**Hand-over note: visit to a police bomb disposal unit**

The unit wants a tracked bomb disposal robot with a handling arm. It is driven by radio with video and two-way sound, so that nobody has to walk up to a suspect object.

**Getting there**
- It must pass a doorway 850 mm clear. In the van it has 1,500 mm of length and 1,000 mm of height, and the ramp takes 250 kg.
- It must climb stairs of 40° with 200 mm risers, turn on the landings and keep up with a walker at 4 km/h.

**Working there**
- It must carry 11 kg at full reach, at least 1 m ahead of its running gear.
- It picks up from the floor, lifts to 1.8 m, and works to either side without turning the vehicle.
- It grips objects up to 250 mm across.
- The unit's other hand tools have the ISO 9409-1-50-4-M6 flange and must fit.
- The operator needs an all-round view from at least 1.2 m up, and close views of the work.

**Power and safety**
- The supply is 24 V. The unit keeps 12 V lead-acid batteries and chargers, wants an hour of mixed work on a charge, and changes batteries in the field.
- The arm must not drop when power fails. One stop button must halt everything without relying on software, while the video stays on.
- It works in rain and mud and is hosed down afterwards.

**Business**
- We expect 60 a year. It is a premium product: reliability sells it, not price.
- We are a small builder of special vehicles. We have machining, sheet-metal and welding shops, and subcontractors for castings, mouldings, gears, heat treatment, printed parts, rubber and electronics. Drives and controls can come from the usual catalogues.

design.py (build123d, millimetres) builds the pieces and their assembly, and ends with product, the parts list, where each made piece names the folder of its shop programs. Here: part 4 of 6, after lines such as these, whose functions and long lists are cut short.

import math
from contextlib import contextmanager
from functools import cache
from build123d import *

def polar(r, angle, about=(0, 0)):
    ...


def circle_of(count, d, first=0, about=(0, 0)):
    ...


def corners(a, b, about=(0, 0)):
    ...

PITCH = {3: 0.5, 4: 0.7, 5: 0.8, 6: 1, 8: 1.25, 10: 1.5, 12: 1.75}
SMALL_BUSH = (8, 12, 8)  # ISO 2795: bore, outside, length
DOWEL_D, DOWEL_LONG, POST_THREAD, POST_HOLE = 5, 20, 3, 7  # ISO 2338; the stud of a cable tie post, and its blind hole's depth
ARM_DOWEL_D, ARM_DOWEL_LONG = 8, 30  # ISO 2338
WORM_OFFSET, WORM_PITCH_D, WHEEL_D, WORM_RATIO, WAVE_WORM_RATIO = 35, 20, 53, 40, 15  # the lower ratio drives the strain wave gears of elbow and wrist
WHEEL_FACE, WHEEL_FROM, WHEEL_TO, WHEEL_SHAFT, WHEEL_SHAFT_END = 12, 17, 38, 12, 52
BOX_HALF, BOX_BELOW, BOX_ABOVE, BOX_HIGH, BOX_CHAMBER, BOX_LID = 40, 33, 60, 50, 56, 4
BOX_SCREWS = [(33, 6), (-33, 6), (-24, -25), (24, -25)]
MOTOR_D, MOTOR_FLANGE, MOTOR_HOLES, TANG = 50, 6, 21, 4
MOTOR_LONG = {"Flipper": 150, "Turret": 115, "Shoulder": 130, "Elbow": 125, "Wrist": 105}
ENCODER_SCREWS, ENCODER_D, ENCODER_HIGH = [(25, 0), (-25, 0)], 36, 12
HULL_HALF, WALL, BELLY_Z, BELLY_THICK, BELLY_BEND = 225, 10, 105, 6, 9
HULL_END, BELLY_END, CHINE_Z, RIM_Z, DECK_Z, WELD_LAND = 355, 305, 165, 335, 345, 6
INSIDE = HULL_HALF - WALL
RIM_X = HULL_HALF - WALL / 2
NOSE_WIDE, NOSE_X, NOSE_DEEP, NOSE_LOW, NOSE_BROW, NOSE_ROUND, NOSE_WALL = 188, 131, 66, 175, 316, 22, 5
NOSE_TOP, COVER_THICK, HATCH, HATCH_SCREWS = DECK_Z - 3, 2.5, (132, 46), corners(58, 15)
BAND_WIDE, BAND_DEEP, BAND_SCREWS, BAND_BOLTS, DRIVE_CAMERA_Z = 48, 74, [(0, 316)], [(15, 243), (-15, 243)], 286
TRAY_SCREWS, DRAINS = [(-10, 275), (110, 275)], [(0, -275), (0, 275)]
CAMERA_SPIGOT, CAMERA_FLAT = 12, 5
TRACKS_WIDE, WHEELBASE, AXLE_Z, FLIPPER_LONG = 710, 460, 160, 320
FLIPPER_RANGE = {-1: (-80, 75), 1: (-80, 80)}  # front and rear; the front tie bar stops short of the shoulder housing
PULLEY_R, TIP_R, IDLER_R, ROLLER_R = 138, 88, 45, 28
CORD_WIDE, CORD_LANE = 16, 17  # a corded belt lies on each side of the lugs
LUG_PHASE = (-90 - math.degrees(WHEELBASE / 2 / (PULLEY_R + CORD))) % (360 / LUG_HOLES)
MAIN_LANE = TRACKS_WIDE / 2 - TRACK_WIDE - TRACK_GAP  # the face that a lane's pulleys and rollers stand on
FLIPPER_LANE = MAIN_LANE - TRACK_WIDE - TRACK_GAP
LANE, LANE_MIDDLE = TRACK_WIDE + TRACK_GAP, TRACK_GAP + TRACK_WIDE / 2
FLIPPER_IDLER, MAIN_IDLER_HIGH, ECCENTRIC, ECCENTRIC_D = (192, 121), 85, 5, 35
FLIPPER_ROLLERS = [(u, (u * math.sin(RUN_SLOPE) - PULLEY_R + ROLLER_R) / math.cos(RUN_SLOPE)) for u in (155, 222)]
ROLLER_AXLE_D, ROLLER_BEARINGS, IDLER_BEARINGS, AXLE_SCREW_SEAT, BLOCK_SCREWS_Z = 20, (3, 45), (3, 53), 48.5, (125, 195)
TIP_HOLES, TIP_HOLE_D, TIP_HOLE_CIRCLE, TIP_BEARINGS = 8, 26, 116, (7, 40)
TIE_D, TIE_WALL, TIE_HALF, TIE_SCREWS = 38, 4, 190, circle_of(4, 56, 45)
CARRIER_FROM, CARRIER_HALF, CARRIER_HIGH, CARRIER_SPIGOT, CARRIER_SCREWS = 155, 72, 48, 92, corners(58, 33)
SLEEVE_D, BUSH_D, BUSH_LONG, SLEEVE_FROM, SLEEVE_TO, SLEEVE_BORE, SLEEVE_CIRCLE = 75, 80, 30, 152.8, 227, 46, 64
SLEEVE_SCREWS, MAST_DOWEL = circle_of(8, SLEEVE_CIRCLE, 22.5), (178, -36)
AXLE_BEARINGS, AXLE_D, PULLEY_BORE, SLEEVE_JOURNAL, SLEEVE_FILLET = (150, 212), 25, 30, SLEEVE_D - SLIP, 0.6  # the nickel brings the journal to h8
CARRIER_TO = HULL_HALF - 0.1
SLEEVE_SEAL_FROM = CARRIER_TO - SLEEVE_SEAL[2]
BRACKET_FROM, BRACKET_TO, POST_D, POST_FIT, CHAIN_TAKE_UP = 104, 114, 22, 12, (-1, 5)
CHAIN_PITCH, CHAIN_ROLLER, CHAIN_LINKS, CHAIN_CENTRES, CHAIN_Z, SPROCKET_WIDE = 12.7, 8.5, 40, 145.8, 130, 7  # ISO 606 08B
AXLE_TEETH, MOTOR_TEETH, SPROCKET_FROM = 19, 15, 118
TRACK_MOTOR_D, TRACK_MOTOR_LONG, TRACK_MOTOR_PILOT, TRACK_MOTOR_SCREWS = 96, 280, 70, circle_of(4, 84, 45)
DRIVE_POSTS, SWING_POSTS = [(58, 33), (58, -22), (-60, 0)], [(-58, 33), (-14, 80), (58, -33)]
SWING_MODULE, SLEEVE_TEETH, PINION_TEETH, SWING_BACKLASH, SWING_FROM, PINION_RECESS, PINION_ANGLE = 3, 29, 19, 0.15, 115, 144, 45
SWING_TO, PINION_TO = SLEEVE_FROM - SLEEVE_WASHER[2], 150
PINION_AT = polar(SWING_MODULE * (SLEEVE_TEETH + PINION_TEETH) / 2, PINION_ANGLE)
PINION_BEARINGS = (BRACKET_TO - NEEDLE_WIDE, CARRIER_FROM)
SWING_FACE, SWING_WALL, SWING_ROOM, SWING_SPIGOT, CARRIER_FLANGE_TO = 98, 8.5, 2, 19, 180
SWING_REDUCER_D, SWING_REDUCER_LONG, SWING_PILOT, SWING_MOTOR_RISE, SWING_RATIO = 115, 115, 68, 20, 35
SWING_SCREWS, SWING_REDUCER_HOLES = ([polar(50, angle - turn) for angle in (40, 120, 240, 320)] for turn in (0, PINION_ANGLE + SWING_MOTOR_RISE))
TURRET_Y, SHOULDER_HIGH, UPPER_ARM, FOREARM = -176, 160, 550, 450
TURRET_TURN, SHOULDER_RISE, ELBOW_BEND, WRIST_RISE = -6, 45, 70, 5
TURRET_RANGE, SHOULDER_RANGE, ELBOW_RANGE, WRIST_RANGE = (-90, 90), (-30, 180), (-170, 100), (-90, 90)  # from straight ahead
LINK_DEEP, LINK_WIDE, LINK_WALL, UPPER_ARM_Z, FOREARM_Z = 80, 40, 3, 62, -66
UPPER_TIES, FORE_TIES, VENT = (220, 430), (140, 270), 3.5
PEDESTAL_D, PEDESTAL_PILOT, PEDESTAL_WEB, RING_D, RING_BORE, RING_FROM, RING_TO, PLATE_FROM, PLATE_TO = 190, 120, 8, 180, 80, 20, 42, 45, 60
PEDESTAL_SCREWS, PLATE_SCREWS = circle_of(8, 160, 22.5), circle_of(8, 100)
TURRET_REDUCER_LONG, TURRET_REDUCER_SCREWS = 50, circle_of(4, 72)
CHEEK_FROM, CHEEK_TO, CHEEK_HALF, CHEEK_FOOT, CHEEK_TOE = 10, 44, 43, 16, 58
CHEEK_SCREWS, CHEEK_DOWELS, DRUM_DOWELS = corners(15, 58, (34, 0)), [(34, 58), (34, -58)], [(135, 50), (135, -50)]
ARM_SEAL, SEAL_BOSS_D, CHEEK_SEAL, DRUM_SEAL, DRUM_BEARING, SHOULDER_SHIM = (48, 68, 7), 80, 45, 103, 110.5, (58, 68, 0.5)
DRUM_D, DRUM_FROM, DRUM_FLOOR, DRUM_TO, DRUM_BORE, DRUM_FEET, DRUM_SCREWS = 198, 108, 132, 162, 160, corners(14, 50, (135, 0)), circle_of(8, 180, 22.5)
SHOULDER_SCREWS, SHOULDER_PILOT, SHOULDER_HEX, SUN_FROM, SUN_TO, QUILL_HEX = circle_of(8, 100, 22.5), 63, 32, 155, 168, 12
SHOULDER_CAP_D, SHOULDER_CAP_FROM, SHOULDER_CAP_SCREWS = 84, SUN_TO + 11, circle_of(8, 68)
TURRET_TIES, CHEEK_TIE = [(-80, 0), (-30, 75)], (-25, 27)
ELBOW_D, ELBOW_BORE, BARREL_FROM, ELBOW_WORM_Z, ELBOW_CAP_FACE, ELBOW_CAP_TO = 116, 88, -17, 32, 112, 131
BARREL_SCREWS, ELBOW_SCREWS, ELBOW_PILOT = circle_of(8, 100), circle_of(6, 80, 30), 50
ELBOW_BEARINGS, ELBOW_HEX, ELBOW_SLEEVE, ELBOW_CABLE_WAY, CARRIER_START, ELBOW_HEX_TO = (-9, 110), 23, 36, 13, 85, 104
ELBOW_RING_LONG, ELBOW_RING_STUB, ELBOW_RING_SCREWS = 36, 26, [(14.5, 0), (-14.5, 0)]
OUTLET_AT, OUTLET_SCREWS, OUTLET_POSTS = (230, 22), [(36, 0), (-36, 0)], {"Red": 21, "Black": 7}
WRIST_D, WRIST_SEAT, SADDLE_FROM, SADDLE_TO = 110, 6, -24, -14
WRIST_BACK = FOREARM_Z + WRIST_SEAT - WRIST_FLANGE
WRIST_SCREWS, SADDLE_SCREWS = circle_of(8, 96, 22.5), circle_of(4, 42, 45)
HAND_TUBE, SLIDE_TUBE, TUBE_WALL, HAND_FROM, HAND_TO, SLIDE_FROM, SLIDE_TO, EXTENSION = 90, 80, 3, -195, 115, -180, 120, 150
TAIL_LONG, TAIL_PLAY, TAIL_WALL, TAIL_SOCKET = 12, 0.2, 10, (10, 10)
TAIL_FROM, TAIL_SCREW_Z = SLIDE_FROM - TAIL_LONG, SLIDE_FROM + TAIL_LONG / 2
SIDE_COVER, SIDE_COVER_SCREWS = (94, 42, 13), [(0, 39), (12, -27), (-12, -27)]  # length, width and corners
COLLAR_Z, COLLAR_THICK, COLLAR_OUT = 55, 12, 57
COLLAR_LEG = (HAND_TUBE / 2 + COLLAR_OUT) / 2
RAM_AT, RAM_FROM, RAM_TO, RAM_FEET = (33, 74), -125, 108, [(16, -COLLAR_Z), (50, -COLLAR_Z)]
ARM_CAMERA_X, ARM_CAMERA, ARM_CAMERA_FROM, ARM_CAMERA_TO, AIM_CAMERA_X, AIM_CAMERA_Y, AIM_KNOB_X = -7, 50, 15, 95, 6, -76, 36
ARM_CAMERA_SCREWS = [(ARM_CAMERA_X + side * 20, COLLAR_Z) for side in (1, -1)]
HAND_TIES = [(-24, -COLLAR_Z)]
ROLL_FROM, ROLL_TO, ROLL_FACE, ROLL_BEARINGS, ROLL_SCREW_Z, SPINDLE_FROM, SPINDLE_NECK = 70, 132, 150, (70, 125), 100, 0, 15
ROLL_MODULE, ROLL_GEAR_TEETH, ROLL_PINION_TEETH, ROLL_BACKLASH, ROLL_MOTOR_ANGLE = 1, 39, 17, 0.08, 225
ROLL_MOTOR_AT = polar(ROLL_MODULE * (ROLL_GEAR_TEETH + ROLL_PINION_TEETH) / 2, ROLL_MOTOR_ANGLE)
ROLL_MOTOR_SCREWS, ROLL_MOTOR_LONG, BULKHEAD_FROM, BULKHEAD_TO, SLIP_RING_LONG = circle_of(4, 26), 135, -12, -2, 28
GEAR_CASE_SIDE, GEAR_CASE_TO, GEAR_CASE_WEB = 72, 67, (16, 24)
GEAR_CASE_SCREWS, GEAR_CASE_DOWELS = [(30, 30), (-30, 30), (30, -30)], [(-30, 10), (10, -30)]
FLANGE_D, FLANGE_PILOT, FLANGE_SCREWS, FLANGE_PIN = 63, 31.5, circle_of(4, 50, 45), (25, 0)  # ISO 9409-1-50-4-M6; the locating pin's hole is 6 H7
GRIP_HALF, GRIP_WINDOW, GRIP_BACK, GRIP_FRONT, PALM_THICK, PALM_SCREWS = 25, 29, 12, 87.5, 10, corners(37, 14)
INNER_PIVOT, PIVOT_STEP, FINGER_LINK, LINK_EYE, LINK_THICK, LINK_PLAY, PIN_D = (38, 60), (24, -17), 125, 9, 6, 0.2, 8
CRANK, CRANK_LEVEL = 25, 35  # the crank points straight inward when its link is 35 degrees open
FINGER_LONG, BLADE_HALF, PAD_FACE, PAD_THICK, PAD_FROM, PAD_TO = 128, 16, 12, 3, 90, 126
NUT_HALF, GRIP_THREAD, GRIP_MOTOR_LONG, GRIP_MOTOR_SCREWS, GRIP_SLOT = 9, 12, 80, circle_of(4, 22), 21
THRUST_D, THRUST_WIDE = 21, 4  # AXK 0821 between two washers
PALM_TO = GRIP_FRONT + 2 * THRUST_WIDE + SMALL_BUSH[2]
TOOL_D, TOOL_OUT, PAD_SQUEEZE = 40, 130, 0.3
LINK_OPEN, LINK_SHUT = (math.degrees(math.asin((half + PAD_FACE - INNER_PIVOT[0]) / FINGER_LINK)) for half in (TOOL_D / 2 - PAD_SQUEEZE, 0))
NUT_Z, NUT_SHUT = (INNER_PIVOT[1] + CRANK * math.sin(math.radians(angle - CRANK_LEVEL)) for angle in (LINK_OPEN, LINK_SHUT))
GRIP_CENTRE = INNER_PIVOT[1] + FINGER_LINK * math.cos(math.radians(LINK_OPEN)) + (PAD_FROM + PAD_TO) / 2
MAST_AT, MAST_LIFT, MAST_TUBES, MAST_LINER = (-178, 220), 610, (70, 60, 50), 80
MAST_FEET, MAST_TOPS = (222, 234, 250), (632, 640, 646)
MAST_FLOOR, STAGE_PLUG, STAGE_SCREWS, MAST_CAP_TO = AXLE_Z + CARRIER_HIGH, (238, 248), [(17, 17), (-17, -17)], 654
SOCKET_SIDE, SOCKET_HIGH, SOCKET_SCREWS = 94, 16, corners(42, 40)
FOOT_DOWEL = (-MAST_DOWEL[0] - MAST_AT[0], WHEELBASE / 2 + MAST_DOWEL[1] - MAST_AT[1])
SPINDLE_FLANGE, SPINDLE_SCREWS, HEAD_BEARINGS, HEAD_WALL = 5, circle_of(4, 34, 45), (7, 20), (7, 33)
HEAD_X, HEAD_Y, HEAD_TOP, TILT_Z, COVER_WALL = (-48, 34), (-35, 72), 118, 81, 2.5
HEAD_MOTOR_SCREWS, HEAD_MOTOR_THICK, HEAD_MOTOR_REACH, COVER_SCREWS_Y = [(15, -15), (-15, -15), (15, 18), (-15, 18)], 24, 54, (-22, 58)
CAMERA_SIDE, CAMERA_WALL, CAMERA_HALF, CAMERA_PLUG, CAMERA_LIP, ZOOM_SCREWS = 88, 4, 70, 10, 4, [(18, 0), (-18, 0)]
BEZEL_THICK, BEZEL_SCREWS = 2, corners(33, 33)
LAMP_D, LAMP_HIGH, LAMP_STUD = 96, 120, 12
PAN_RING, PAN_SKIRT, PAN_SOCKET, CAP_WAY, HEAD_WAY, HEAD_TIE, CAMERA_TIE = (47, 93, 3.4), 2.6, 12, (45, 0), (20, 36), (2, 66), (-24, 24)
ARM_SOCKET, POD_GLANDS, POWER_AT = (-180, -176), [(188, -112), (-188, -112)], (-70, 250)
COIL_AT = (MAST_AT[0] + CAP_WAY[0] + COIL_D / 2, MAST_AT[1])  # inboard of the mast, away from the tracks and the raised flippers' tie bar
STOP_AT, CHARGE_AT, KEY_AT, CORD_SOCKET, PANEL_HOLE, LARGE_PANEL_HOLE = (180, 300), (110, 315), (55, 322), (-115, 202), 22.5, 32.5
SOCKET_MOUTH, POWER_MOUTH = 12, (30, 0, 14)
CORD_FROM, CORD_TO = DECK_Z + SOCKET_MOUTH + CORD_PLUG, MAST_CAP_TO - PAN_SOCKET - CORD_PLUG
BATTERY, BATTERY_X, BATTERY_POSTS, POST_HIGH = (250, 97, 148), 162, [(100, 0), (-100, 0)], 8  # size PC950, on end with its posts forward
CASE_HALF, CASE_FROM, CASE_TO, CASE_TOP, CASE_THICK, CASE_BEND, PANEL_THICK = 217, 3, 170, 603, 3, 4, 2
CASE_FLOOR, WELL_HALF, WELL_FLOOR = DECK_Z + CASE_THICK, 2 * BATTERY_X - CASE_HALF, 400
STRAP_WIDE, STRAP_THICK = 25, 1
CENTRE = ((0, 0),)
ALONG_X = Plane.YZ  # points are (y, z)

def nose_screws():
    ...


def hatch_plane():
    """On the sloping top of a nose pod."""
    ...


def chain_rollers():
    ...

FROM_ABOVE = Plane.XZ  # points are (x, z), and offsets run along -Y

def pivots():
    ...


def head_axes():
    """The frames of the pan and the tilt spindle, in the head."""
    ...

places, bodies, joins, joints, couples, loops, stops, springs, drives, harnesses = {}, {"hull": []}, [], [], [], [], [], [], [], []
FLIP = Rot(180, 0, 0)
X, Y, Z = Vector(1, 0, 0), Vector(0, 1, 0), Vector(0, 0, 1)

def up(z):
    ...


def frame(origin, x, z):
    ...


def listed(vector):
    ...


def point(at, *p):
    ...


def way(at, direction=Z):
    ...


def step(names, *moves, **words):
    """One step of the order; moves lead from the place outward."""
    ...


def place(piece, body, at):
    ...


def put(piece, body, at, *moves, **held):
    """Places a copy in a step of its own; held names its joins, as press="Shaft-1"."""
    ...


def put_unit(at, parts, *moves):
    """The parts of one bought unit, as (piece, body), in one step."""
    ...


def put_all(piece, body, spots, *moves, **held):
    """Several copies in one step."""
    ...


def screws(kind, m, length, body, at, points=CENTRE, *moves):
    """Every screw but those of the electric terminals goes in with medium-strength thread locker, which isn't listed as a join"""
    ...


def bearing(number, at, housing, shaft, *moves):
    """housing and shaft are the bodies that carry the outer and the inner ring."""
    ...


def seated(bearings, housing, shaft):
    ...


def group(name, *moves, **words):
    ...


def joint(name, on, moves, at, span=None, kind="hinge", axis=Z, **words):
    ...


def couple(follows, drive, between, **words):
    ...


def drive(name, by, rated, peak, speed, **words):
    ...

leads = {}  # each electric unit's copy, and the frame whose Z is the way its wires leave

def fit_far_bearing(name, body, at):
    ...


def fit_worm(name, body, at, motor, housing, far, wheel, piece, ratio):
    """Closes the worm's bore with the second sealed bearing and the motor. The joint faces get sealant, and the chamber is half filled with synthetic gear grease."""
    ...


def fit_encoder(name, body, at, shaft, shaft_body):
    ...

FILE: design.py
def fit_worm_box(name, body, at, motor, shaft, encoder_turn=0, gears=("Worm", "Worm wheel"), ratio=WORM_RATIO):
    out, turns, top = way(at) * 60, name + " wheel", at * up(BOX_HIGH + BOX_LID)
    box = put("Worm box", body, at, out)
    far = fit_far_bearing(name, body, at)
    wheel = put(gears[1], turns, at, out)
    steady = bearing("6201", at * up(WHEEL_TO), body, turns, out)
    seated([steady], put("Worm box lid", body, at, out), shaft)
    screws("Cap", 4, 60, body, top, BOX_SCREWS)
    fit_encoder(name, body, top * Rot(0, 0, encoder_turn), shaft, turns)
    return fit_worm(name, body, at, motor, box, far, wheel, gears[0], ratio)


def fit_cover(piece, body, at, m, length, spots):
    """It is bedded on silicone sealant, which isn't drawn"""
    put(piece, body, at, way(at) * 20)
    screws("Button", m, length, body, at * up(COVER_THICK), spots)


def fit_camera(name, body, at):
    leads[name] = put("Bullet camera", body, at, way(at) * 70), at * up(-10) * FLIP
    put("Set screw M5x10", body, at * frame((-CAMERA_FLAT - 10, 0, -5), Y, -X), way(at, X) * -22)


SIDES, ENDS = {1: "left", -1: "right"}, {-1: "front", 1: "rear"}
LIFT_OUT, NOSE = Z * 300, Plane.XZ.offset(HULL_END).location
sleeves = {}  # the copy at each corner


def corner(side, end):
    """Y is up at the two corners that have a swing drive, and down at the two that have a track drive."""
    return frame((0, end * WHEELBASE / 2, AXLE_Z), Y * end, X * side)


def upright(side, end, z):
    return corner(side, end) * up(z) * (Pos() if side == end else FLIP)


def keyed(side, end):
    return corner(side, end) * Rot(0, 0, side * end * LUG_PHASE)


def axle_name(side, end):
    return f"{SIDES[side]} idle axle" if side == end else f"{SIDES[side]} track"


def build_hull():
    belly = put("Belly", "hull", Pos())
    for side in SIDES:  # TIG fillet welds, from outside
        put(f"{SIDES[side].title()} hull side", "hull", Pos(side * RIM_X - WALL / 2, 0) * ALONG_X.location, X * side * 30, weld=belly)
    for side in SIDES:
        pod = NOSE * Pos(side * NOSE_X, 0)
        with group(SIDES[side] + " nose pod", Y * -30):
            put("Nose pod", "hull", pod)
            fit_cover("Nose hatch", "hull", pod * hatch_plane().location, 4, 8, HATCH_SCREWS)
    with group("nose band", Y * -80):
        put("Nose band", "hull", NOSE)
        fit_camera("drive camera", "hull", NOSE * Pos(0, DRIVE_CAMERA_Z, BAND_DEEP - 50))
    screws("Cap", 6, 20, "hull", NOSE * up(-BELLY_THICK) * Rot(0, 180, 0), nose_screws())
    put("Cable bush", "hull", NOSE * Pos(0, DRIVE_CAMERA_Z, -BELLY_THICK) * FLIP, Y * 20, press=belly)
    put_all("Drain", "hull", [Pos(*spot, BELLY_Z) * FLIP for spot in DRAINS], Z * -20)
    for side in SIDES:
        at = corner(side, side) * Pos(-WHEELBASE / 2, 0)
        put("Roller block", "hull", at, X * side * 30)
        screws("Cap", 8, 25, "hull", at * up(INSIDE) * Rot(0, 180, 0), [(0, z - AXLE_Z) for z in BLOCK_SCREWS_Z])

def build_axle(side, end):
    """The carrier is bedded on sealant in the hull's side, and so is the flipper plate on its sleeve; the sealant isn't drawn"""
    at, out, swings = corner(side, end), X * side, side == end
    flippers, turns = f"{ENDS[end]} flippers", axle_name(side, end)
    with group(f"{ENDS[end]} {SIDES[side]} carrier", out * -20, LIFT_OUT):
        carrier = put("Swing carrier" if swings else "Drive carrier", "hull", at)
        if swings:
            put("Needle bearing", "hull", at * Pos(*PINION_AT, PINION_BEARINGS[1]), out * -20, press=carrier)
        else:
            put("Sleeve bush", "hull", at * up(CARRIER_FROM), out * -40, press=carrier)
        put("Sleeve bush", "hull", at * up(SLEEVE_SEAL_FROM - BUSH_LONG), out * 40, press=carrier)
        put("Sleeve seal", "hull", at * up(SLEEVE_SEAL_FROM), out * 20, press=carrier)
        put("Thrust ring", flippers, at * up(CARRIER_FROM) * FLIP, out * -20)
        if swings:
            put("Sleeve washer", flippers, at * up(SWING_TO), out * -20)
        sleeve = sleeves[side, end] = put("Geared sleeve" if swings else "Plain sleeve", flippers, at * Rot(0, 0, PINION_ANGLE), out * -85)
        pair = [bearing("6205", at * up(AXLE_BEARINGS[1]), flippers, turns, out * 25)]
        put("Axle spacer", turns, at * up(AXLE_BEARINGS[0] + 15), out * -105)
        pair.append(bearing("6205", at * up(AXLE_BEARINGS[0]), flippers, turns, out * -55))
    screws("Sunk", 8, 25, "hull", at * up(HULL_HALF), CARRIER_SCREWS)
    put("Thrust ring", flippers, at * up(CARRIER_TO), out * 20)
    seated(pair, sleeve, put("Idle axle" if swings else "Drive axle", turns, keyed(side, end), out * 120))  # drawn in by its end thread, against the inner rings and their spacer
    if not swings:
        put("Key 8x7x28", turns, keyed(side, end) * up(SPROCKET_FROM + 2), way(keyed(side, end), X) * 6, out * -35, LIFT_OUT)
        put("Axle sprocket", turns, keyed(side, end), out * -40, LIFT_OUT)
    inner_end = at * up(AXLE_BEARINGS[0] if swings else SPROCKET_FROM) * FLIP
    put("Axle washer", turns, inner_end, out * -45, LIFT_OUT)
    screws("Sunk", 8, 20, turns, inner_end * up(6), CENTRE, out * -30, LIFT_OUT)
    if swings:
        joins.append([bearing("22206", at * up(SWING_FROM), flippers, "hull", out * -25, LIFT_OUT)[0], sleeve, "press"])  # packed with grease
    joint(turns, "hull", turns, frame(point(at, 0, 0, INSIDE), Y, X))


def build_track_drive(side, number):
    at, out, name = corner(side, -side), X * side, axle_name(side, -side)
    centre = at * Pos(-CHAIN_CENTRES, 0)
    shaft_at = centre * Rot(0, 0, min(chain_rollers())[1])
    with group(name + " drive", out * -6, LIFT_OUT):
        unit = [place("Track motor", "hull", centre), place("Track motor shaft", name + " motor", shaft_at)]
        step(unit)
        sprocket = put("Motor sprocket", name + " motor", shaft_at, out * 35)
        screws("Set", 5, 10, name + " motor", shaft_at * frame((-20, 0, SPROCKET_FROM), Y, -X))
        put("Drive bracket", "hull", at, out * 45)
        screws("Cap", 6, 20, "hull", centre * up(BRACKET_TO), TRACK_MOTOR_SCREWS)
    put_all("Washer M10", "hull", [at * Pos(*spot, BRACKET_FROM + 2) * FLIP for spot in DRIVE_POSTS], out * -20)
    screws("Cap", 10, 70, "hull", at * up(BRACKET_FROM) * FLIP, [(u, -v) for u, v in DRIVE_POSTS])
    chain = place("Chain", "hull", at)
    step([chain], in_place="threaded")
    joint(name + " motor", "hull", name + " motor", frame(point(centre, 0, 0, BRACKET_FROM), Y, X))
    couple(name + " motor", name, [sprocket, f"Axle sprocket-{number}"], belt=chain)
    drive(name, unit, 45, 150, 555, brake=True)  # 1.4 N m at 3400 rpm x 29 x 19/15 x 0.88: 4.9 km/h at 26 A; stairs of 45 degrees take 110 N m and 61 A, the peak 82 A
    leads[name + " motor"] = unit[0], centre * frame((0, -42, BRACKET_FROM - TRACK_MOTOR_LONG + 32), X, -Y)


def build_swing_drive(end, number):
    at, out, name = corner(end, end), X * end, f"{ENDS[end]} flippers"
    pinion_at = at * Pos(*PINION_AT) * Rot(0, 0, PINION_ANGLE)
    back = at * Pos(*PINION_AT, SWING_FACE - SWING_REDUCER_LONG) * FLIP * Rot(0, 0, SWING_MOTOR_RISE)
    with group(name + " drive", out * -(SWING_SPIGOT + 0.5), way(pinion_at, X) * 4, Z * 4, way(pinion_at, X) * 3, Z * 11, Y * end * -4, LIFT_OUT):
        unit = [place("Flipper reducer", "hull", back), place("Flipper reducer output", name + " pinion", back * Rot(0, 0, -PINION_ANGLE - SWING_MOTOR_RISE)), place("Flipper reducer input", name + " wheel", back)]
        step(unit)
        with group(name + " bracket", out * 55):
            bracket = put("Swing bracket", "hull", at)
            put("Needle bearing", "hull", pinion_at * up(PINION_BEARINGS[0]), out * 60, press=bracket)
        screws("Cap", 8, 30, "hull", pinion_at * up(BRACKET_TO), SWING_SCREWS, out * 30)
        pinion = put("Swing pinion", name + " pinion", pinion_at, out * 60)
        put("Axle washer", name + " pinion", pinion_at * up(PINION_RECESS), out * 30)
        screws("Sunk", 8, 20, name + " pinion", pinion_at * up(PINION_TO), CENTRE, out * 20)
        motor = fit_worm_box(name, "hull", back, "Flipper", unit[2], gears=("Flipper worm", "Clutch wheel"))  # the encoder lies behind the clutch, and keeps its count
    for u, v in SWING_POSTS:
        put("Fitted screw 12x60", "hull", at * Pos(u, v, BRACKET_FROM) * FLIP, out * -84, *[Y * end * -90] * (v < 0), LIFT_OUT)
    joint(name, "hull", name, at, FLIPPER_RANGE[end])  # above 60 degrees the front pair and a turret turned to the right lock each other out, by their absolute encoders
    joint(name + " pinion", "hull", name + " pinion", pinion_at * up(BRACKET_FROM))
    couple(name + " pinion", name, [pinion, f"Geared sleeve-{number}"], ratio=-SLEEVE_TEETH / PINION_TEETH)
    couple(name + " wheel", name + " pinion", [unit[2], unit[1]], ratio=-SWING_RATIO, unit=True)
    # 0.64 N m x 40 x 35 x 0.38 is the reducer's 340 N m; x 29/19 x 0.98, less 25 in the bushes and seals at a friction of 0.12. Rising with 11 kg at full reach takes 460; the clutch sets the peak
    drive(name, motor, 480, 570, 8.4, brake=True)


def fit_free_wheel(name, body, at, wheel, axle, number, seats, move):
    """A wheel with its two pressed-in bearings is slid on its axle, and a pressed-on spacer keeps it there."""
    with group(name, move):
        hub = put(wheel, name, at)
        for z, reach in zip(seats, (-20, 20)):
            joins.append([bearing(number, at * up(z), name, body, way(at) * reach)[0], hub, "press"])
        pin = put(axle, body, at, way(at) * 70)
        put(wheel + " spacer", body, at, way(at) * -20, press=pin)
    joint(name, body, name, at * up(LANE_MIDDLE))


def fit_rollers(name, body, at, rollers):
    for k, spot in enumerate(rollers, 1):
        fit_free_wheel(f"{name} roller {k}", body, at * Pos(*spot), "Roller", "Roller axle", "6904", ROLLER_BEARINGS, way(at) * 130)
        screws("Sunk", 10, 70, body, at * up(LANE), [spot])


def fit_tensioner(name, body, at):
    fit_free_wheel(name + " idler", body, at, "Idler", "Eccentric", "6807", IDLER_BEARINGS, Z * 120)
    screws("Cap", 10, 60, body, at * up(AXLE_SCREW_SEAT), [(ECCENTRIC, 0)])


def fit_track(piece, body, at):
    with group(f"{piece.lower()} {len(places.get(piece, ())) + 1}", in_place="wound"):
        belts = put_all(piece + " cords", body, [at * up(side * CORD_LANE) for side in SIDES])
        track = place(piece, body, at)
        step([track], in_place="poured")
    joins.extend([track, belt, "overmould"] for belt in belts)
    return track


def fit_flipper_plate(side, end, body):
    at = corner(side, end)
    plate = put("Flipper plate", body, upright(side, end, (SLEEVE_TO + FLIPPER_LANE) / 2), X * side * 140)
    put_all("Dowel", body, [at * Pos(*spot, SLEEVE_TO - DOWEL_LONG / 2) for spot in circle_of(4, SLEEVE_CIRCLE, PINION_ANGLE)], X * side * 30, press=sleeves[side, end])
    screws("Cap", 6, 25, body, at * up(FLIPPER_LANE), SLEEVE_SCREWS)
    put("Axle seal", body, at * up(SLEEVE_TO + 4.5), X * side * 140, press=plate)


def build_flippers(end):
    body = f"{ENDS[end]} flippers"
    tips = {side: corner(side, end) * Pos(FLIPPER_LONG, 0) for side in SIDES}
    fit_flipper_plate(1, end, body)
    with group(f"{ENDS[end]} tie bar", X * -70, Y * end * 60):
        bar = put("Tie bar", body, tips[1])
        for side in SIDES:
            put("Tip axle", body, tips[side], X * side * 20, weld=bar)  # TIG, all round
    fit_flipper_plate(-1, end, body)
    for side in SIDES:
        name, out, rise = f"{ENDS[end]} {SIDES[side]}", X * side * 130, side * end
        lane, tip, axle = corner(side, end) * up(FLIPPER_LANE), tips[side] * up(FLIPPER_LANE), axle_name(side, end)
        flange = tips[side] * up(SLEEVE_TO - 8) * FLIP
        for row, away in ((TIE_SCREWS[:2], 150), (TIE_SCREWS[2:], -100)):
            screws("Cap", 8, 20, body, flange, row, way(flange, Y) * away)
        with group(name + " tip wheel", out):
            wheel = put("Tip wheel", name + " tip wheel", tip)
            pair = [bearing("6203", tip * up(TIP_BEARINGS[0]), name + " tip wheel", body, X * side * -25)]
            put("Tip spacer", body, tip * up(TIP_BEARINGS[0] + 12), X * side * 45)
            pair.append(bearing("6203", tip * up(TIP_BEARINGS[1]), name + " tip wheel", body, X * side * 25))
        joins.extend([outer, wheel, "press"] for outer, _ in pair)
        put("Hub cap", body, tip * up(TIP_BEARINGS[1] + 12), out)
        screws("Sunk", 8, 20, body, tip * up(TIP_BEARINGS[1] + 20))
        put("Key 8x7x100", axle, keyed(side, end) * up(FLIPPER_LANE + 8), way(keyed(side, end), X) * 8, out)
        pulley = put("Pulley", axle, keyed(side, end) * up(FLIPPER_LANE), out)
        fit_rollers(name, body, lane, [(u, rise * v) for u, v in FLIPPER_ROLLERS])
        track = fit_track("Flipper track", body, upright(side, end, FLIPPER_LANE + LANE_MIDDLE))
        fit_tensioner(name, body, lane * Pos(FLIPPER_IDLER[0], rise * FLIPPER_IDLER[1]))
        joint(name + " tip wheel", body, name + " tip wheel", frame(point(tip, 0, 0, LANE_MIDDLE), Y, X))
        couple(name + " tip wheel", axle, [wheel, pulley], belt=track)


def build_main_track(side):
    out, pulleys = X * side * 70, []
    for end in (side, -side):
        at = keyed(side, end) * up(MAIN_LANE)
        pulleys.append(put("Pulley", axle_name(side, end), at, out))
        put("Wheel stub", axle_name(side, end), at * up(LANE), out)
        screws("Cap", 10, 30, axle_name(side, end), at * up(LANE + 12))
    lane = corner(side, side) * up(MAIN_LANE)
    fit_rollers(SIDES[side], "hull", lane, [(-WHEELBASE / 2, ROLLER_R - PULLEY_R)])
    track = fit_track("Main track", "hull", lane * up(LANE_MIDDLE))
    fit_tensioner(SIDES[side], "hull", lane * Pos(-WHEELBASE / 2, MAIN_IDLER_HIGH))
    couple(axle_name(side, side), axle_name(side, -side), pulleys, belt=track)


def build_chassis():
    build_hull()
    for side in SIDES:
        for end in ENDS:
            build_axle(side, end)
    for number, side in enumerate(SIDES, 1):
        build_track_drive(side, number)
    for number, side in enumerate(SIDES, 1):
        build_swing_drive(side, number)
    screws("Cap", 6, 90, "hull", NOSE * up(BAND_DEEP), BAND_BOLTS)
    put_all("Nut M6", "hull", [NOSE * Pos(*spot, -BELLY_THICK) * FLIP for spot in BAND_BOLTS], Y * 10.5, LIFT_OUT)
    for end in ENDS:
        build_flippers(end)
    for side in SIDES:
        build_main_track(side)


TURRET = Pos(0, TURRET_Y, DECK_Z) * Rot(0, 0, TURRET_TURN)
SHOULDER = TURRET * frame((0, 0, SHOULDER_HIGH), Y, X)
UPPER = SHOULDER * Rot(0, 0, 180 - SHOULDER_RISE)
ELBOW = UPPER * Pos(UPPER_ARM, 0)
FORE = ELBOW * Rot(0, 0, ELBOW_BEND)
WRIST = FORE * Pos(FOREARM, 0)
SADDLE = WRIST * Rot(0, 0, -WRIST_RISE)
posts = {}  # the posts that cables are tied to


def fit_post(name, body, at):
    posts[name] = put("Tie post", body, at, way(at) * 30), at


def arm_joint(name, on, moves, at, span, pose, reducer, ratio, motor, rating, after=None, **words):
    joint(name, on, moves, at, [end - pose for end in span], **({"after": after} if after else {}))
    couple(name + " wheel", name, [reducer[2], reducer[1]], ratio=ratio, unit=True)
    drive(name, motor, *rating, **words)


def build_turret():
    base = Pos(0, TURRET_Y, DECK_Z)
    back = base * up(PEDESTAL_WEB - TURRET_REDUCER_LONG) * FLIP
    put("Pedestal", "hull", base, Z * 30)
    unit = [place("Turret reducer", "hull", back), place("Turret reducer output", "turret", back * Rot(0, 0, -TURRET_TURN)), place("Turret reducer input", "turret wheel", back)]
    step(unit, Z * -90)
    screws("Sunk", 6, 20, "hull", base * up(RING_FROM - 2), TURRET_REDUCER_SCREWS)
    step([place("Slewing ring outer", "hull", base), place("Slewing ring inner", "turret", TURRET)], Z * 50)
    screws("Cap", 8, 45, "hull", base * up(RING_TO - 9), PEDESTAL_SCREWS)
    motor = fit_worm_box("turret", "hull", back, "Turret", unit[2])
    arm_joint("turret", "hull", "turret", base * up(RING_TO), TURRET_RANGE, TURRET_TURN, unit, -38, motor, (150, 200, 12), brake=True)  # 0.25 N m x 40 x 38 x 0.4


def build_shoulder():
    left = way(SHOULDER)
    put("Turret hub", "turret", TURRET, Z * 60)
    with group("turret plate", Z * 60):
        put("Turret plate", "turret", TURRET)
        housing = put("Shoulder housing", "turret", SHOULDER, Z * 30)
        put_all("Arm dowel", "turret", [TURRET * Pos(*spot, PLATE_FROM) for spot in DRUM_DOWELS], Z * -40, press=housing)
        screws("Cap", 10, 30, "turret", TURRET * up(PLATE_FROM) * FLIP, DRUM_FEET)
        outer = bearing("32008", SHOULDER * up(DRUM_BEARING), "turret", "upper arm", left * -200)
        put("Arm seal", "turret", SHOULDER * up(DRUM_SEAL), left * -200, press=housing)
    screws("Sunk", 8, 30, "turret", TURRET * up(PLATE_TO), PLATE_SCREWS)
    with group("upper arm", left * -60, Z * 200):
        tube = put("Upper arm tube", "upper arm", UPPER * up(UPPER_ARM_Z + LINK_WIDE / 2))
        put("Upper arm root", "upper arm", UPPER * up(UPPER_ARM_Z), way(UPPER, X) * -40, weld=tube)  # TIG, all round
        put("Elbow head", "upper arm", ELBOW * up(UPPER_ARM_Z), way(UPPER, X) * 40, weld=tube)
        shaft = put("Shoulder shaft", "upper arm", UPPER, left * -110)
        screws("Cap", 8, 25, "upper arm", UPPER * up(UPPER_ARM_Z - 8) * FLIP, SHOULDER_SCREWS)
    with group("shoulder cheek", left * -150):
        cheek = put("Shoulder cheek", "turret", SHOULDER)
        put("Shoulder shim", "turret", SHOULDER * up(CHEEK_TO - 19 - SHOULDER_SHIM[2]), left * 40)  # peeled to the measured gap, for 0.05 of preload
        inner = bearing("32008", SHOULDER * up(CHEEK_TO - 19), "turret", "upper arm", left * 40)
        put("Arm seal", "turret", SHOULDER * up(CHEEK_SEAL), left * 20, press=cheek)
    seated([outer], housing, shaft)
    seated([inner], cheek, shaft)
    put_all("Arm dowel", "turret", [TURRET * Pos(*spot, PLATE_TO + CHEEK_FOOT - ARM_DOWEL_LONG) for spot in CHEEK_DOWELS], Z * 35, left * -120, press=cheek)
    screws("Cap", 8, 30, "turret", TURRET * up(PLATE_TO + CHEEK_FOOT), CHEEK_SCREWS, left * -120)
    box = SHOULDER * frame((0, 0, CHEEK_FROM), -X, -Z)
    unit = [place("Shoulder reducer", "turret", SHOULDER), place("Shoulder reducer output", "upper arm", UPPER), place("Shoulder reducer input", "shoulder wheel", SHOULDER)]
    step(unit, left * 60)
    put("Shoulder cover", "turret", SHOULDER, left * 30)
    screws("Cap", 6, 20, "turret", SHOULDER * up(SUN_TO + 4), DRUM_SCREWS)
    fit_cover("Shoulder cap", "turret", SHOULDER * up(SHOULDER_CAP_FROM), 4, 8, SHOULDER_CAP_SCREWS)
    quill = put("Shoulder quill", "shoulder wheel", box, left * -200)
    put("Key 4x4x16", "shoulder wheel", box * up(WHEEL_FROM + 2), way(box, X) * 10, left * -100)
    motor = fit_worm_box("shoulder", "turret", box, "Shoulder", quill, 180)
    leads["shoulder motor"] = motor[0], box * frame((25 - BOX_HALF - MOTOR_LONG["Shoulder"], WORM_OFFSET - MOTOR_D / 2, BOX_HIGH / 2), X, -Y)
    arm_joint("shoulder", "turret", "upper arm", SHOULDER * up(UPPER_ARM_Z) * FLIP, SHOULDER_RANGE, SHOULDER_RISE, unit, 55, motor, (400, 520, 8), {"turret": -TURRET_TURN}, brake=True)  # 0.48 N m x 40 x 55 x 0.38; it folds right back with the turret ahead


def build_elbow():
    left, (first, second), box = way(ELBOW), ELBOW_BEARINGS, ELBOW * up(ELBOW_WORM_Z - BOX_HIGH / 2)
    with group("elbow reducer", left * -60):
        unit = [place("Elbow reducer", "upper arm", ELBOW), place("Elbow reducer output", "forearm", FORE), place("Elbow reducer input", "elbow wheel", ELBOW)]
        step(unit)
        wheel = put("Elbow wheel", "elbow wheel", ELBOW, left * -30, glue=unit[2])  # keyed, with retaining compound
    with group("elbow barrel", left * -60):
        barrel = put("Elbow barrel", "upper arm", ELBOW)
        far = fit_far_bearing("elbow", "upper arm", box)
        main = bearing("7008", ELBOW * up(first), "upper arm", "forearm", left * -40)
        put("Arm seal", "upper arm", ELBOW * up(BARREL_FROM + 0.5), left * -20, press=barrel)
    put("Elbow cap", "upper arm", ELBOW, left * 30)
    screws("Cap", 5, 60, "upper arm", ELBOW * up(ELBOW_CAP_FACE), BARREL_SCREWS)
    shaft = put("Elbow shaft", "forearm", FORE, left * -170)
    seated([main], barrel, shaft)
    bearing("7004", ELBOW * up(second), "upper arm", "forearm", left * 40)
    put("Lock nut", "forearm", FORE * up(second + 12), left * 30)
    top = ELBOW * up(ELBOW_CAP_TO)
    put("Ring magnet", "forearm", top * up(-2), left * 20, glue=shaft)
    leads["elbow encoder"] = put("Hollow encoder", "upper arm", top, left * 20), top * frame((0, ENCODER_D / 2, 8), X, Y)
    screws("Cap", 3, 8, "upper arm", top * up(3), ENCODER_SCREWS)
    cover = top * up(ENCODER_HIGH)
    ring = put_unit(cover, [("Elbow slip ring", "upper arm"), ("Elbow slip ring rotor", "forearm")], left * 40)
    joins.append([ring[1], shaft, "glue"])  # soft silicone
    screws("Cap", 3, 8, "upper arm", cover * up(3), ELBOW_RING_SCREWS, left * 30)
    leads["elbow ring"], leads["elbow ring rotor"] = (ring[0], cover * up(ELBOW_RING_LONG)), (ring[1], cover * up(-ELBOW_RING_STUB) * FLIP)
    motor = fit_worm("elbow", "upper arm", box, "Elbow", barrel, far, wheel, "Elbow worm", WAVE_WORM_RATIO)
    arm_joint("elbow", "upper arm", "forearm", ELBOW * FLIP, ELBOW_RANGE, -ELBOW_BEND, unit, 100, motor, (220, 280, 12), brake=True)  # 0.38 N m x 15 x 100 x 0.42


def build_arm():
    build_shoulder()
    build_elbow()
    with group("forearm", way(FORE) * -30):
        tube = put("Forearm tube", "forearm", FORE * up(FOREARM_Z + LINK_WIDE / 2))
        put("Forearm root", "forearm", FORE * up(FOREARM_Z), way(FORE, X) * -40, weld=tube)  # TIG, all round
        put("Wrist head", "forearm", WRIST * up(FOREARM_Z), way(FORE, X) * 40, weld=tube)
    screws("Cap", 8, 45, "forearm", FORE * up(FOREARM_Z + 3) * FLIP, ELBOW_SCREWS)
    put("Arm plug", "hull", Pos(*ARM_SOCKET, DECK_Z), Z * 40)
    for k, spot in enumerate(TURRET_TIES, 1):
        fit_post(f"turret {k}", "turret", TURRET * Pos(*spot, PLATE_TO))
    fit_post("cheek", "turret", SHOULDER * frame((CHEEK_HALF, *CHEEK_TIE), Y, X))
    fit_post("upper 1", "upper arm", UPPER * Pos(UPPER_TIES[0], 0, UPPER_ARM_Z) * FLIP)
    fit_post("upper 2", "upper arm", UPPER * Pos(UPPER_TIES[1], 0, UPPER_ARM_Z + LINK_WIDE))
    fit_post("fore 1", "forearm", FORE * Pos(FORE_TIES[0], 0, FOREARM_Z) * FLIP)
    fit_post("fore 2", "forearm", FORE * frame((FORE_TIES[1], -LINK_DEEP / 2, FOREARM_Z + LINK_WIDE / 2), X, -Y))
    outlet = FORE * Pos(*OUTLET_AT, FOREARM_Z) * FLIP
    block = put("Outlet block", "forearm", outlet, way(outlet) * 30)
    for colour, u in OUTLET_POSTS.items():
        put_all(colour + " binding post", "forearm", [outlet * Pos(side * u, 0) for side in SIDES], way(outlet) * 20)
    screws("Cap", 3, 8, "forearm", outlet * up(4), OUTLET_SCREWS)
    leads["outlet"] = block, outlet * frame((-24, 8, 6), X, Y)


HAND = SADDLE * frame((0, 0, SADDLE_TO + HAND_TUBE / 2), Z, X)
GRIPPER = HAND * up(ROLL_FACE)


def build_wrist():
    left, ahead, back = way(WRIST), way(HAND), WRIST * up(WRIST_BACK) * FLIP
    unit = [place("Wrist reducer", "forearm", back), place("Wrist reducer output", "hand", back * Rot(0, 0, WRIST_RISE)), place("Wrist reducer input", "wrist pitch wheel", back)]
    step(unit, left * -70)
    screws("Cap", 5, 25, "forearm", back * up(-5.5), WRIST_SCREWS)
    put("Saddle", "hand", SADDLE, left * 30)
    screws("Sunk", 8, 20, "hand", SADDLE * up(SADDLE_TO), SADDLE_SCREWS)
    with group("hand tube", left * 40):
        tube = put("Hand tube", "hand", HAND)
        put("Front collar", "hand", HAND * up(COLLAR_Z), left * 100, weld=tube)  # TIG stitches
        put("Rear collar", "hand", HAND * up(-COLLAR_Z), left * 100, weld=tube)
        liner = put("Hand liner", "hand", HAND * up(HAND_TO), ahead * 120, glue=tube)
        put("Hand wiper", "hand", HAND * up(HAND_TO), ahead * 20, glue=liner)
        fit_cover("Side cover", "hand", HAND * ALONG_X.offset(HAND_TUBE / 2).location, 3, 5, SIDE_COVER_SCREWS)
    screws("Sunk", 5, 20, "hand", SADDLE * up(SADDLE_FROM) * FLIP, corners(COLLAR_Z, COLLAR_LEG), left * -90)
    motor = fit_worm_box("wrist pitch", "forearm", back, "Wrist", unit[2], gears=("Wrist worm", "Wrist wheel"), ratio=WAVE_WORM_RATIO)
    arm_joint("wrist pitch", "forearm", "hand", WRIST * up(SADDLE_FROM) * FLIP, WRIST_RANGE, WRIST_RISE, unit, -80, motor, (90, 120, 15), brake=True)  # 0.19 N m x 15 x 80 x 0.42


def build_hand():
    build_wrist()
    ahead, above = way(HAND), way(HAND, Y)
    motor_at = HAND * Pos(*ROLL_MOTOR_AT)
    # a tooth of the gear lies on its keyway; the pinion is turned to mesh with it
    pinion_at = motor_at * Rot(0, 0, ROLL_MOTOR_ANGLE * (1 + ROLL_GEAR_TEETH / ROLL_PINION_TEETH))
    with group("slide", ahead * 320):
        housing = put("Roll housing", "slide", HAND)
        pair = [bearing("6809", HAND * up(z), "slide", "gripper", ahead * reach) for z, reach in zip(ROLL_BEARINGS, (-20, 20))]
        spindle = put("Roll spindle", "gripper", HAND, ahead * 150)
        joins.extend([outer, housing, "press"] for outer, _ in pair)  # a push fit in H7
        put("Circlip 45", "gripper", HAND * up(ROLL_FROM - 1.8), ahead * -90, snap=spindle)
        with group("roll gear case", ahead * -80):
            gear_case = put("Roll gear case", "slide", HAND)
            put("Small bush", "slide", motor_at * up(GEAR_CASE_WEB[0]), ahead * -30, press=gear_case)
            put_all("Dowel", "slide", [HAND * Pos(*spot, BULKHEAD_FROM) for spot in GEAR_CASE_DOWELS], ahead * -20, press=gear_case)
        put("Key 6x6x12", "gripper", HAND * up(SPINDLE_FROM + 1), way(HAND, X) * 5, ahead * -30)
        gear = put("Roll gear", "gripper", HAND, ahead * -30, press=spindle)
        with group("roll drive", ahead * -40):
            bulkhead = put("Roll bulkhead", "slide", HAND)
            put("Small bush", "slide", motor_at * up(BULKHEAD_TO - SMALL_BUSH[2]), ahead * 20, press=bulkhead)  # the bush on each side of the pinion takes half its tooth force, 11 MPa at the peak
            motor = [place("Roll motor", "slide", motor_at * up(BULKHEAD_FROM)), place("Roll motor shaft", "roll pinion", pinion_at * up(BULKHEAD_FROM))]
            step(motor, ahead * -40)
            screws("Sunk", 3, 16, "slide", motor_at * up(BULKHEAD_TO), ROLL_MOTOR_SCREWS)
            put("Key 2x2x12", "roll pinion", pinion_at * up(SPINDLE_FROM + 1), way(pinion_at, X) * 5, ahead * 30)
            pinion = put("Roll pinion", "roll pinion", pinion_at, ahead * 25, glue=motor[1])
            ring = put_unit(HAND, [("Slip ring", "slide"), ("Slip ring rotor", "gripper")], ahead * -140)
            joins.extend([[ring[0], bulkhead, "glue"], [ring[1], spindle, "glue"]])  # retaining compound
        screws("Cap", 5, 90, "slide", HAND * up(BULKHEAD_FROM) * FLIP, [(x, -y) for x, y in GEAR_CASE_SCREWS])
        put("Slide tube", "slide", HAND, ahead * -310)
        for side in (1, -1):
            screws("Sunk", 4, 12, "slide", HAND * frame((side * SLIDE_TUBE / 2, 0, 0), Z, X * side), [(ROLL_SCREW_Z, 24), (ROLL_SCREW_Z, -24)])
    with group("slide tail", ahead * -50):
        put("Slide tail", "slide", HAND)
        outlet = HAND * Pos(*TAIL_SOCKET, TAIL_FROM) * FLIP
        plug = put("Slide socket", "slide", outlet, ahead * -30)
        put("Panel nut", "slide", outlet * up(-TAIL_WALL - 5), ahead * 30)
        leads["slide"], leads["slide inside"] = (plug, outlet * up(SOCKET_MOUTH)), (plug, outlet * up(-18) * FLIP)
    for side in SIDES:
        screws("Sunk", 4, 10, "slide", HAND * frame((0, side * SLIDE_TUBE / 2, TAIL_SCREW_Z), X, Y * side), CENTRE, above * side * 10)
    top = HAND * frame((0, COLLAR_OUT, 0), Z, Y)
    ram = put_unit(HAND, [("Ram", "hand"), ("Ram rod", "slide")], above * 60)
    screws("Cap", 4, 14, "hand", top * up(5), [(z, x) for x, z in RAM_FEET], above * 50)
    put("Fitted screw 8x12", "slide", HAND * Pos(*RAM_AT, ROLL_TO), ahead * 30)
    lens = HAND * Pos(ARM_CAMERA_X, COLLAR_OUT + ARM_CAMERA / 2)
    with group("arm camera", above * 60):
        case = put("Arm camera housing", "hand", lens)
        fit_camera("arm camera", "hand", lens * up(ARM_CAMERA_TO - 50))
        put("Camera hood", "hand", lens, ahead * 20, glue=case)
    screws("Cap", 4, 60, "hand", top * up(ARM_CAMERA), [(z, x) for x, z in ARM_CAMERA_SCREWS])
    with group("aim camera", above * -20):
        put("Aim camera bracket", "hand", HAND * up(COLLAR_Z))
        fit_camera("aim camera", "hand", HAND * Pos(AIM_CAMERA_X, AIM_CAMERA_Y, COLLAR_Z + COLLAR_THICK / 2))
    put("Thumb screw", "hand", HAND * frame((AIM_KNOB_X, -COLLAR_OUT - 12, COLLAR_Z), X, -Y), above * -40)
    fit_post("hand 1", "hand", top * Pos(HAND_TIES[0][1], HAND_TIES[0][0]))
    fit_post("hand 2", "hand", HAND * frame((COLLAR_OUT, 0, -COLLAR_Z), Z, X))
    joint("extension", "hand", "slide", HAND, (0, EXTENSION), "slide")
    stops.extend({"joint": "extension", "at": end, "between": ram} for end in (0, EXTENSION))
    drive("extension", ram, 500, 650, 10)  # its self-locking screw holds 500 N unpowered
    joint("wrist roll", "slide", "gripper", HAND * up(ROLL_TO))
    joint("roll pinion", "slide", "roll pinion", motor_at * up(BULKHEAD_FROM))
    couple("roll pinion", "wrist roll", [pinion, gear], ratio=-ROLL_GEAR_TEETH / ROLL_PINION_TEETH)
    drive("wrist roll", motor, 17, 25, 45, brake=True)  # the gearhead's 8 N m, and 12 for seconds, x 39/17 x 0.95
    leads["ram"] = ram[0], HAND * frame((RAM_AT[0], RAM_AT[1] + 38, RAM_FROM + 19), X, Y)
    leads["roll motor"] = motor[0], motor_at * up(BULKHEAD_FROM - ROLL_MOTOR_LONG) * FLIP
    leads["slip ring"] = ring[0], HAND * up(BULKHEAD_TO - SLIP_RING_LONG) * FLIP
    leads["slip ring rotor"] = ring[1], HAND * up(SPINDLE_FROM + 10)


def fit_finger(side):
    """A parallelogram of two pairs of links; the inner pair's crank runs in the nut's slot."""
    name, reach = SIDES[side], GRIP_HALF + LINK_PLAY + LINK_THICK
    flat = GRIPPER * Rot(0, 0, 90 - 90 * side) * FROM_ABOVE.location
    across, (inner, outer) = way(flat), [flat * Pos(*pivot) * Rot(0, 0, -LINK_OPEN) for pivot in pivots()]
    knuckle, crank = inner * Pos(0, FINGER_LINK), inner * Pos(*polar(CRANK, 180 + CRANK_LEVEL))
    links = [("Crank link", f"{name} crank link", inner), ("Outer link", f"{name} outer link", outer)]
    pins = [(body, at * Pos(0, v)) for _, body, at in links for v in (0, FINGER_LINK)] + [(links[0][1], crank)]
    for piece, body, at in links:
        put(piece, body, at * up(-reach), across * -40)
    finger_at = knuckle * Rot(0, 0, LINK_OPEN)
    with group(f"{name} finger", way(GRIPPER) * 60):
        finger = put("Finger", f"{name} finger", finger_at)
        put("Finger pad", f"{name} finger", finger_at * Pos(-PAD_FACE, 0) * ALONG_X.location, way(finger_at, X) * -20, glue=finger)
    for piece, body, at in links:
        put(piece, body, at * up(reach - LINK_THICK), across * 40)
    for body, at in pins:
        pin = put("Link pin", body, at, across * -80)
        put("E clip 6", body, at * up(reach + 0.05) * Rot(0, 0, 180), way(at, X) * 12, across * 90, snap=pin)
    joint(links[0][1], "gripper", links[0][1], inner)
    joint(links[1][1], "gripper", links[1][1], outer)
    joint(f"{name} finger", links[0][1], f"{name} finger", knuckle)
    loops.append({"between": [f"{name} finger", links[1][1]], "at": point(outer, 0, FINGER_LINK, 0), "axis": listed(across)})
    loops.append({"between": ["gripper nut", links[0][1]], "at": point(crank), "axis": listed(across), "type": "slot", "along": listed(way(flat, X))})


def fit_thrust_bearing(at):
    """at lies on the palm, and its Z points away from it."""
    step([place("Thrust bearing", "gripper", at), place("Thrust bearing washer", "gripper screw", at * up(THRUST_WIDE - 1))], way(GRIPPER) * 40)

def build_gripper():
    ahead, travel = way(GRIPPER), (round(NUT_SHUT - NUT_Z, 2), round(GRIP_FRONT - NUT_HALF - NUT_Z, 2))
    with group("gripper body", ahead * 100):
        put("Gripper body", "gripper", GRIPPER)
        motor = put_unit(GRIPPER * up(-4), [("Grip motor", "gripper"), ("Grip motor shaft", "gripper screw")], ahead * -40)
        screws("Cap", 3, 20, "gripper", GRIPPER * up(GRIP_BACK), GRIP_MOTOR_SCREWS, ahead * 80)
    screws("Cap", 6, 20, "gripper", GRIPPER * up(GRIP_BACK), FLANGE_SCREWS, ahead * 80)
    screw = put("Gripper screw", "gripper screw", GRIPPER, ahead * 90)
    nut = put("Gripper nut", "gripper nut", GRIPPER * up(NUT_Z), ahead * 80)
    fit_thrust_bearing(GRIPPER * up(GRIP_FRONT + THRUST_WIDE) * FLIP)
    with group("palm", ahead * 40):
        palm = put("Palm", "gripper", GRIPPER)
        put("Small bush", "gripper", GRIPPER * up(GRIP_FRONT + THRUST_WIDE), ahead * 20, press=palm)
    screws("Cap", 5, 20, "gripper", GRIPPER * up(GRIP_FRONT + PALM_THICK), PALM_SCREWS)
    fit_thrust_bearing(GRIPPER * up(PALM_TO - THRUST_WIDE))
    put("Lock nut M8", "gripper screw", GRIPPER * up(PALM_TO), ahead * 20)
    joint("grip", "gripper", "gripper nut", GRIPPER * up(NUT_Z), travel, "slide", after={"tool": TOOL_OUT})  # 37 at the nut opens the fingers by 300
    joint("gripper screw", "gripper", "gripper screw", GRIPPER)
    couple("gripper screw", "grip", [screw, nut], ratio=-360 / PITCH[GRIP_THREAD])
    stops.extend([{"joint": "grip", "at": travel[0], "between": ["Finger pad-1", "Finger pad-2"]}, {"joint": "grip", "at": travel[1], "between": [nut, palm]}])
    drive("grip", motor, 5400, 6100, 1.2)  # 5 N m at 43 rpm on M12: 425 N at the pads, where the driver holds the motor to 1.6 A and switches it off
    leads["grip motor"] = motor[0], GRIPPER * up(-4 - GRIP_MOTOR_LONG) * FLIP
    for side in SIDES:
        fit_finger(side)


def fit_tool():
    at = Pos(*point(GRIPPER, 0, 0, GRIP_CENTRE))
    put("Practice tool", "tool", at, way(TURRET, -Y) * 80)
    joint("tool", "gripper", "tool", at, (0, TOOL_OUT), "slide", -Z, comes_out=True, holds_by=["Finger pad-1", "Practice tool-1"])


MAST = Pos(*MAST_AT)
HEAD = MAST * up(MAST_CAP_TO)
CAMERA = HEAD * frame((HEAD_X[0] - HEAD_WALL[0] - CAMERA_SIDE / 2, 0, TILT_Z), X, -Y)


def tube_screws(m, length, body, at, half, z):
    for side in (1, -1):
        screws("Sunk", m, length, body, at * frame((0, side * half, z), X, Y * side))


def build_mast():
    put("Dowel", "hull", MAST * Pos(*FOOT_DOWEL, MAST_FLOOR - DOWEL_LONG / 2), LIFT_OUT, press="Drive carrier-2")
    with group("mast", LIFT_OUT):
        unit = put_unit(MAST, [("Lift screw", "hull"), ("Lift screw middle", "mast stage"), ("Lift screw top", "mast top")])
        put("Mast plug", "mast stage", MAST, Z * 420)
        screws("Sunk", 4, 14, "mast stage", MAST * up(STAGE_PLUG[1]), STAGE_SCREWS, Z * 380)
        middle = put("Mast middle tube", "mast stage", MAST, Z * 420)
        tube_screws(4, 10, "mast stage", MAST, MAST_TUBES[1] / 2, sum(STAGE_PLUG) / 2)
        outer = put("Mast outer tube", "hull", MAST, Z * 440)
        tube_screws(4, 10, "hull", MAST, MAST_TUBES[0] / 2, MAST_FEET[0] + 7)
        for name, body, top, tube in zip(("lower", "upper"), ("hull", "mast stage"), MAST_TOPS, (outer, middle)):
            liner = put(f"Mast {name} liner", body, MAST * up(top), Z * 110, glue=tube)
            put(f"Mast {name} wiper", body, MAST * up(top), Z * 30, glue=liner)
    joint("mast lift", "hull", "mast top", MAST * up(MAST_TOPS[0]), (0, MAST_LIFT), "slide")
    joint("mast stage", "hull", "mast stage", MAST * up(MAST_TOPS[0]), (0, MAST_LIFT / 2), "slide")
    couple("mast stage", "mast lift", unit[1:], ratio=0.5, unit=True)
    stops.extend({"joint": "mast lift", "at": end, "between": unit[1:]} for end in (0, MAST_LIFT))
    stops.extend({"joint": "mast stage", "at": end, "between": unit[:2]} for end in (0, MAST_LIFT / 2))
    drive("mast lift", unit[:2], 200, 300, 25)
    leads["mast motor"] = unit[0], MAST * frame((MAST_TUBES[0] / 2 + 22, -18, MAST_FEET[0] + 62), X, -Y)


def build_head():
    put("Mast socket", "hull", MAST * up(DECK_Z), Z * 320)
    screws("Cap", 5, 25, "hull", MAST * up(DECK_Z + SOCKET_HIGH), SOCKET_SCREWS[::3], LIFT_OUT)
    screws("Cap", 5, 40, "hull", MAST * up(DECK_Z + SOCKET_HIGH), SOCKET_SCREWS[1:3], LIFT_OUT)  # through the deck into the hull's side
    screws("Set", 6, 12, "hull", MAST * frame((0, SOCKET_SIDE / 2, DECK_Z + SOCKET_HIGH / 2), X, Y), [(24, 0), (-24, 0)], LIFT_OUT)
    with group("mast top", Z * 420):
        put("Mast inner tube", "mast top", MAST)
        put("Mast cap", "mast top", MAST, Z * 30)
        tube_screws(4, 10, "mast top", MAST, MAST_TUBES[2] / 2, MAST_TOPS[2] - 8)
    screws("Sunk", 6, 30, "mast top", HEAD)
    pan, tilt = (HEAD * at for at in head_axes())
    spindles = [put("Head spindle", "mast top", pan, Z * 30)]
    screws("Sunk", 4, 12, "mast top", pan * up(SPINDLE_FLANGE), SPINDLE_SCREWS)
    rings = [place("Pan slip ring", "mast top", pan), place("Pan slip ring rotor", "head", pan * up(HEAD_WALL[0] - PAN_RING[2]))]
    step(rings, Z * 50)
    leads["pan ring rotor"] = rings[1], pan * Pos(*HEAD_WAY, HEAD_WALL[0])
    axes = [("pan", pan, "mast top"), ("tilt", tilt, "camera")]
    with group("head frame", Z * 50):
        case = put("Head frame", "head", HEAD)
        joins.extend([[rings[0], "Mast cap-1", "glue"], [rings[1], case, "glue"]])
        fit_post("head", "head", HEAD * Pos(*HEAD_TIE, HEAD_WALL[1]))
        pairs = [[bearing("6802", at * up(z), "head", body, way(at) * reach) for z, reach in zip(HEAD_BEARINGS, (-20, 110))] for _, at, body in axes]
    with group("camera", X * -50):
        put("Camera tube", "camera", CAMERA)
        spindles.append(put("Head spindle", "camera", tilt, X * 20))
        screws("Sunk", 4, 10, "camera", tilt * up(SPINDLE_FLANGE), SPINDLE_SCREWS)
        lamp = CAMERA * Pos(0, LAMP_HIGH)
        leads["lamp"] = put_unit(lamp, [("Spotlight", "camera"), ("Spotlight lens", "camera")], Z * 20)[0], lamp * up(-40) * FLIP
        put("Nut M8", "camera", CAMERA * frame((0, CAMERA_SIDE / 2 - CAMERA_WALL, 0), X, -Y), Z * -12, Y * -100)
        with group("zoom camera", Y * 150):  # both ends of the camera go in with silicone sealant, which isn't drawn
            put("Camera back", "camera", CAMERA * Rot(0, 180, 0))
            leads["zoom camera"] = put("Zoom camera", "camera", CAMERA, Y * -40), CAMERA * up(CAMERA_PLUG - CAMERA_HALF - 20) * FLIP
            screws("Cap", 3, 20, "camera", CAMERA * up(-CAMERA_HALF - CAMERA_LIP) * FLIP, ZOOM_SCREWS)
        ring = put("Window ring", "camera", CAMERA, Y * -30, press=put("Camera front", "camera", CAMERA, Y * -30))
        put("Camera window", "camera", CAMERA * up(CAMERA_HALF + CAMERA_LIP + 2), Y * -20, glue=ring)
        put("Camera bezel", "camera", CAMERA * up(CAMERA_HALF + CAMERA_LIP), Y * -20)
        screws("Button", 3, 8, "camera", CAMERA * up(CAMERA_HALF + CAMERA_LIP + BEZEL_THICK), BEZEL_SCREWS)
        for end in (1, -1):
            tube_screws(3, 10, "camera", CAMERA, CAMERA_SIDE / 2, end * (CAMERA_HALF - CAMERA_PLUG / 2))
        fit_post("camera", "camera", CAMERA * Rot(0, 180, 0) * Pos(*CAMERA_TIE, CAMERA_HALF + CAMERA_LIP))
    for (name, at, body), spindle, pair in zip(axes, spindles, pairs):
        seated(pair, case, spindle)
        put("Circlip 15", body, at * up(HEAD_BEARINGS[1] + 5.05), way(at) * 150, snap=spindle)
        motor = put_unit(at, [("Head motor", "head"), ("Head motor shaft", body)], way(at) * 150)
        screws("Button", 3, 30, "head", at * up(HEAD_WALL[1] + HEAD_MOTOR_THICK), HEAD_MOTOR_SCREWS, way(at) * 90)
        drive(name, motor, 4, 6, 30)
        leads[name + " motor"] = motor[0], at * Pos(0, 2, HEAD_WALL[1] + HEAD_MOTOR_THICK) * (Pos(14, 0) if name == "pan" else Pos())
    put("Head cover", "head", HEAD, X * 100)
    screws("Button", 3, 8, "head", HEAD * frame((HEAD_X[1] + COVER_WALL, 0, 20), Y, X), [(y, 0) for y in COVER_SCREWS_Y], LIFT_OUT)
    put("Cord plug", "hull", Pos(*CORD_SOCKET, DECK_Z + SOCKET_MOUTH), Z * 15)
    put("Cord plug", "mast top", pan * Pos(*CAP_WAY, -PAN_SOCKET) * FLIP, Z * -15)
    cord = Pos(*COIL_AT, CORD_FROM)
    springs.append({"copy": put("Mast cord", "hull", cord, X * 60), "from": ["hull", point(cord)], "to": ["mast top", point(cord, 0, 0, CORD_TO - CORD_FROM)]})
    joint("pan", "mast top", "head", pan)
    joint("tilt", "head", "camera", tilt, (-90, 90), axis=-Z)


STANDING = frame((0, CASE_TO, CASE_FLOOR + STRAP_THICK + BATTERY[0] / 2), Z, -Y)  # a battery in its tower
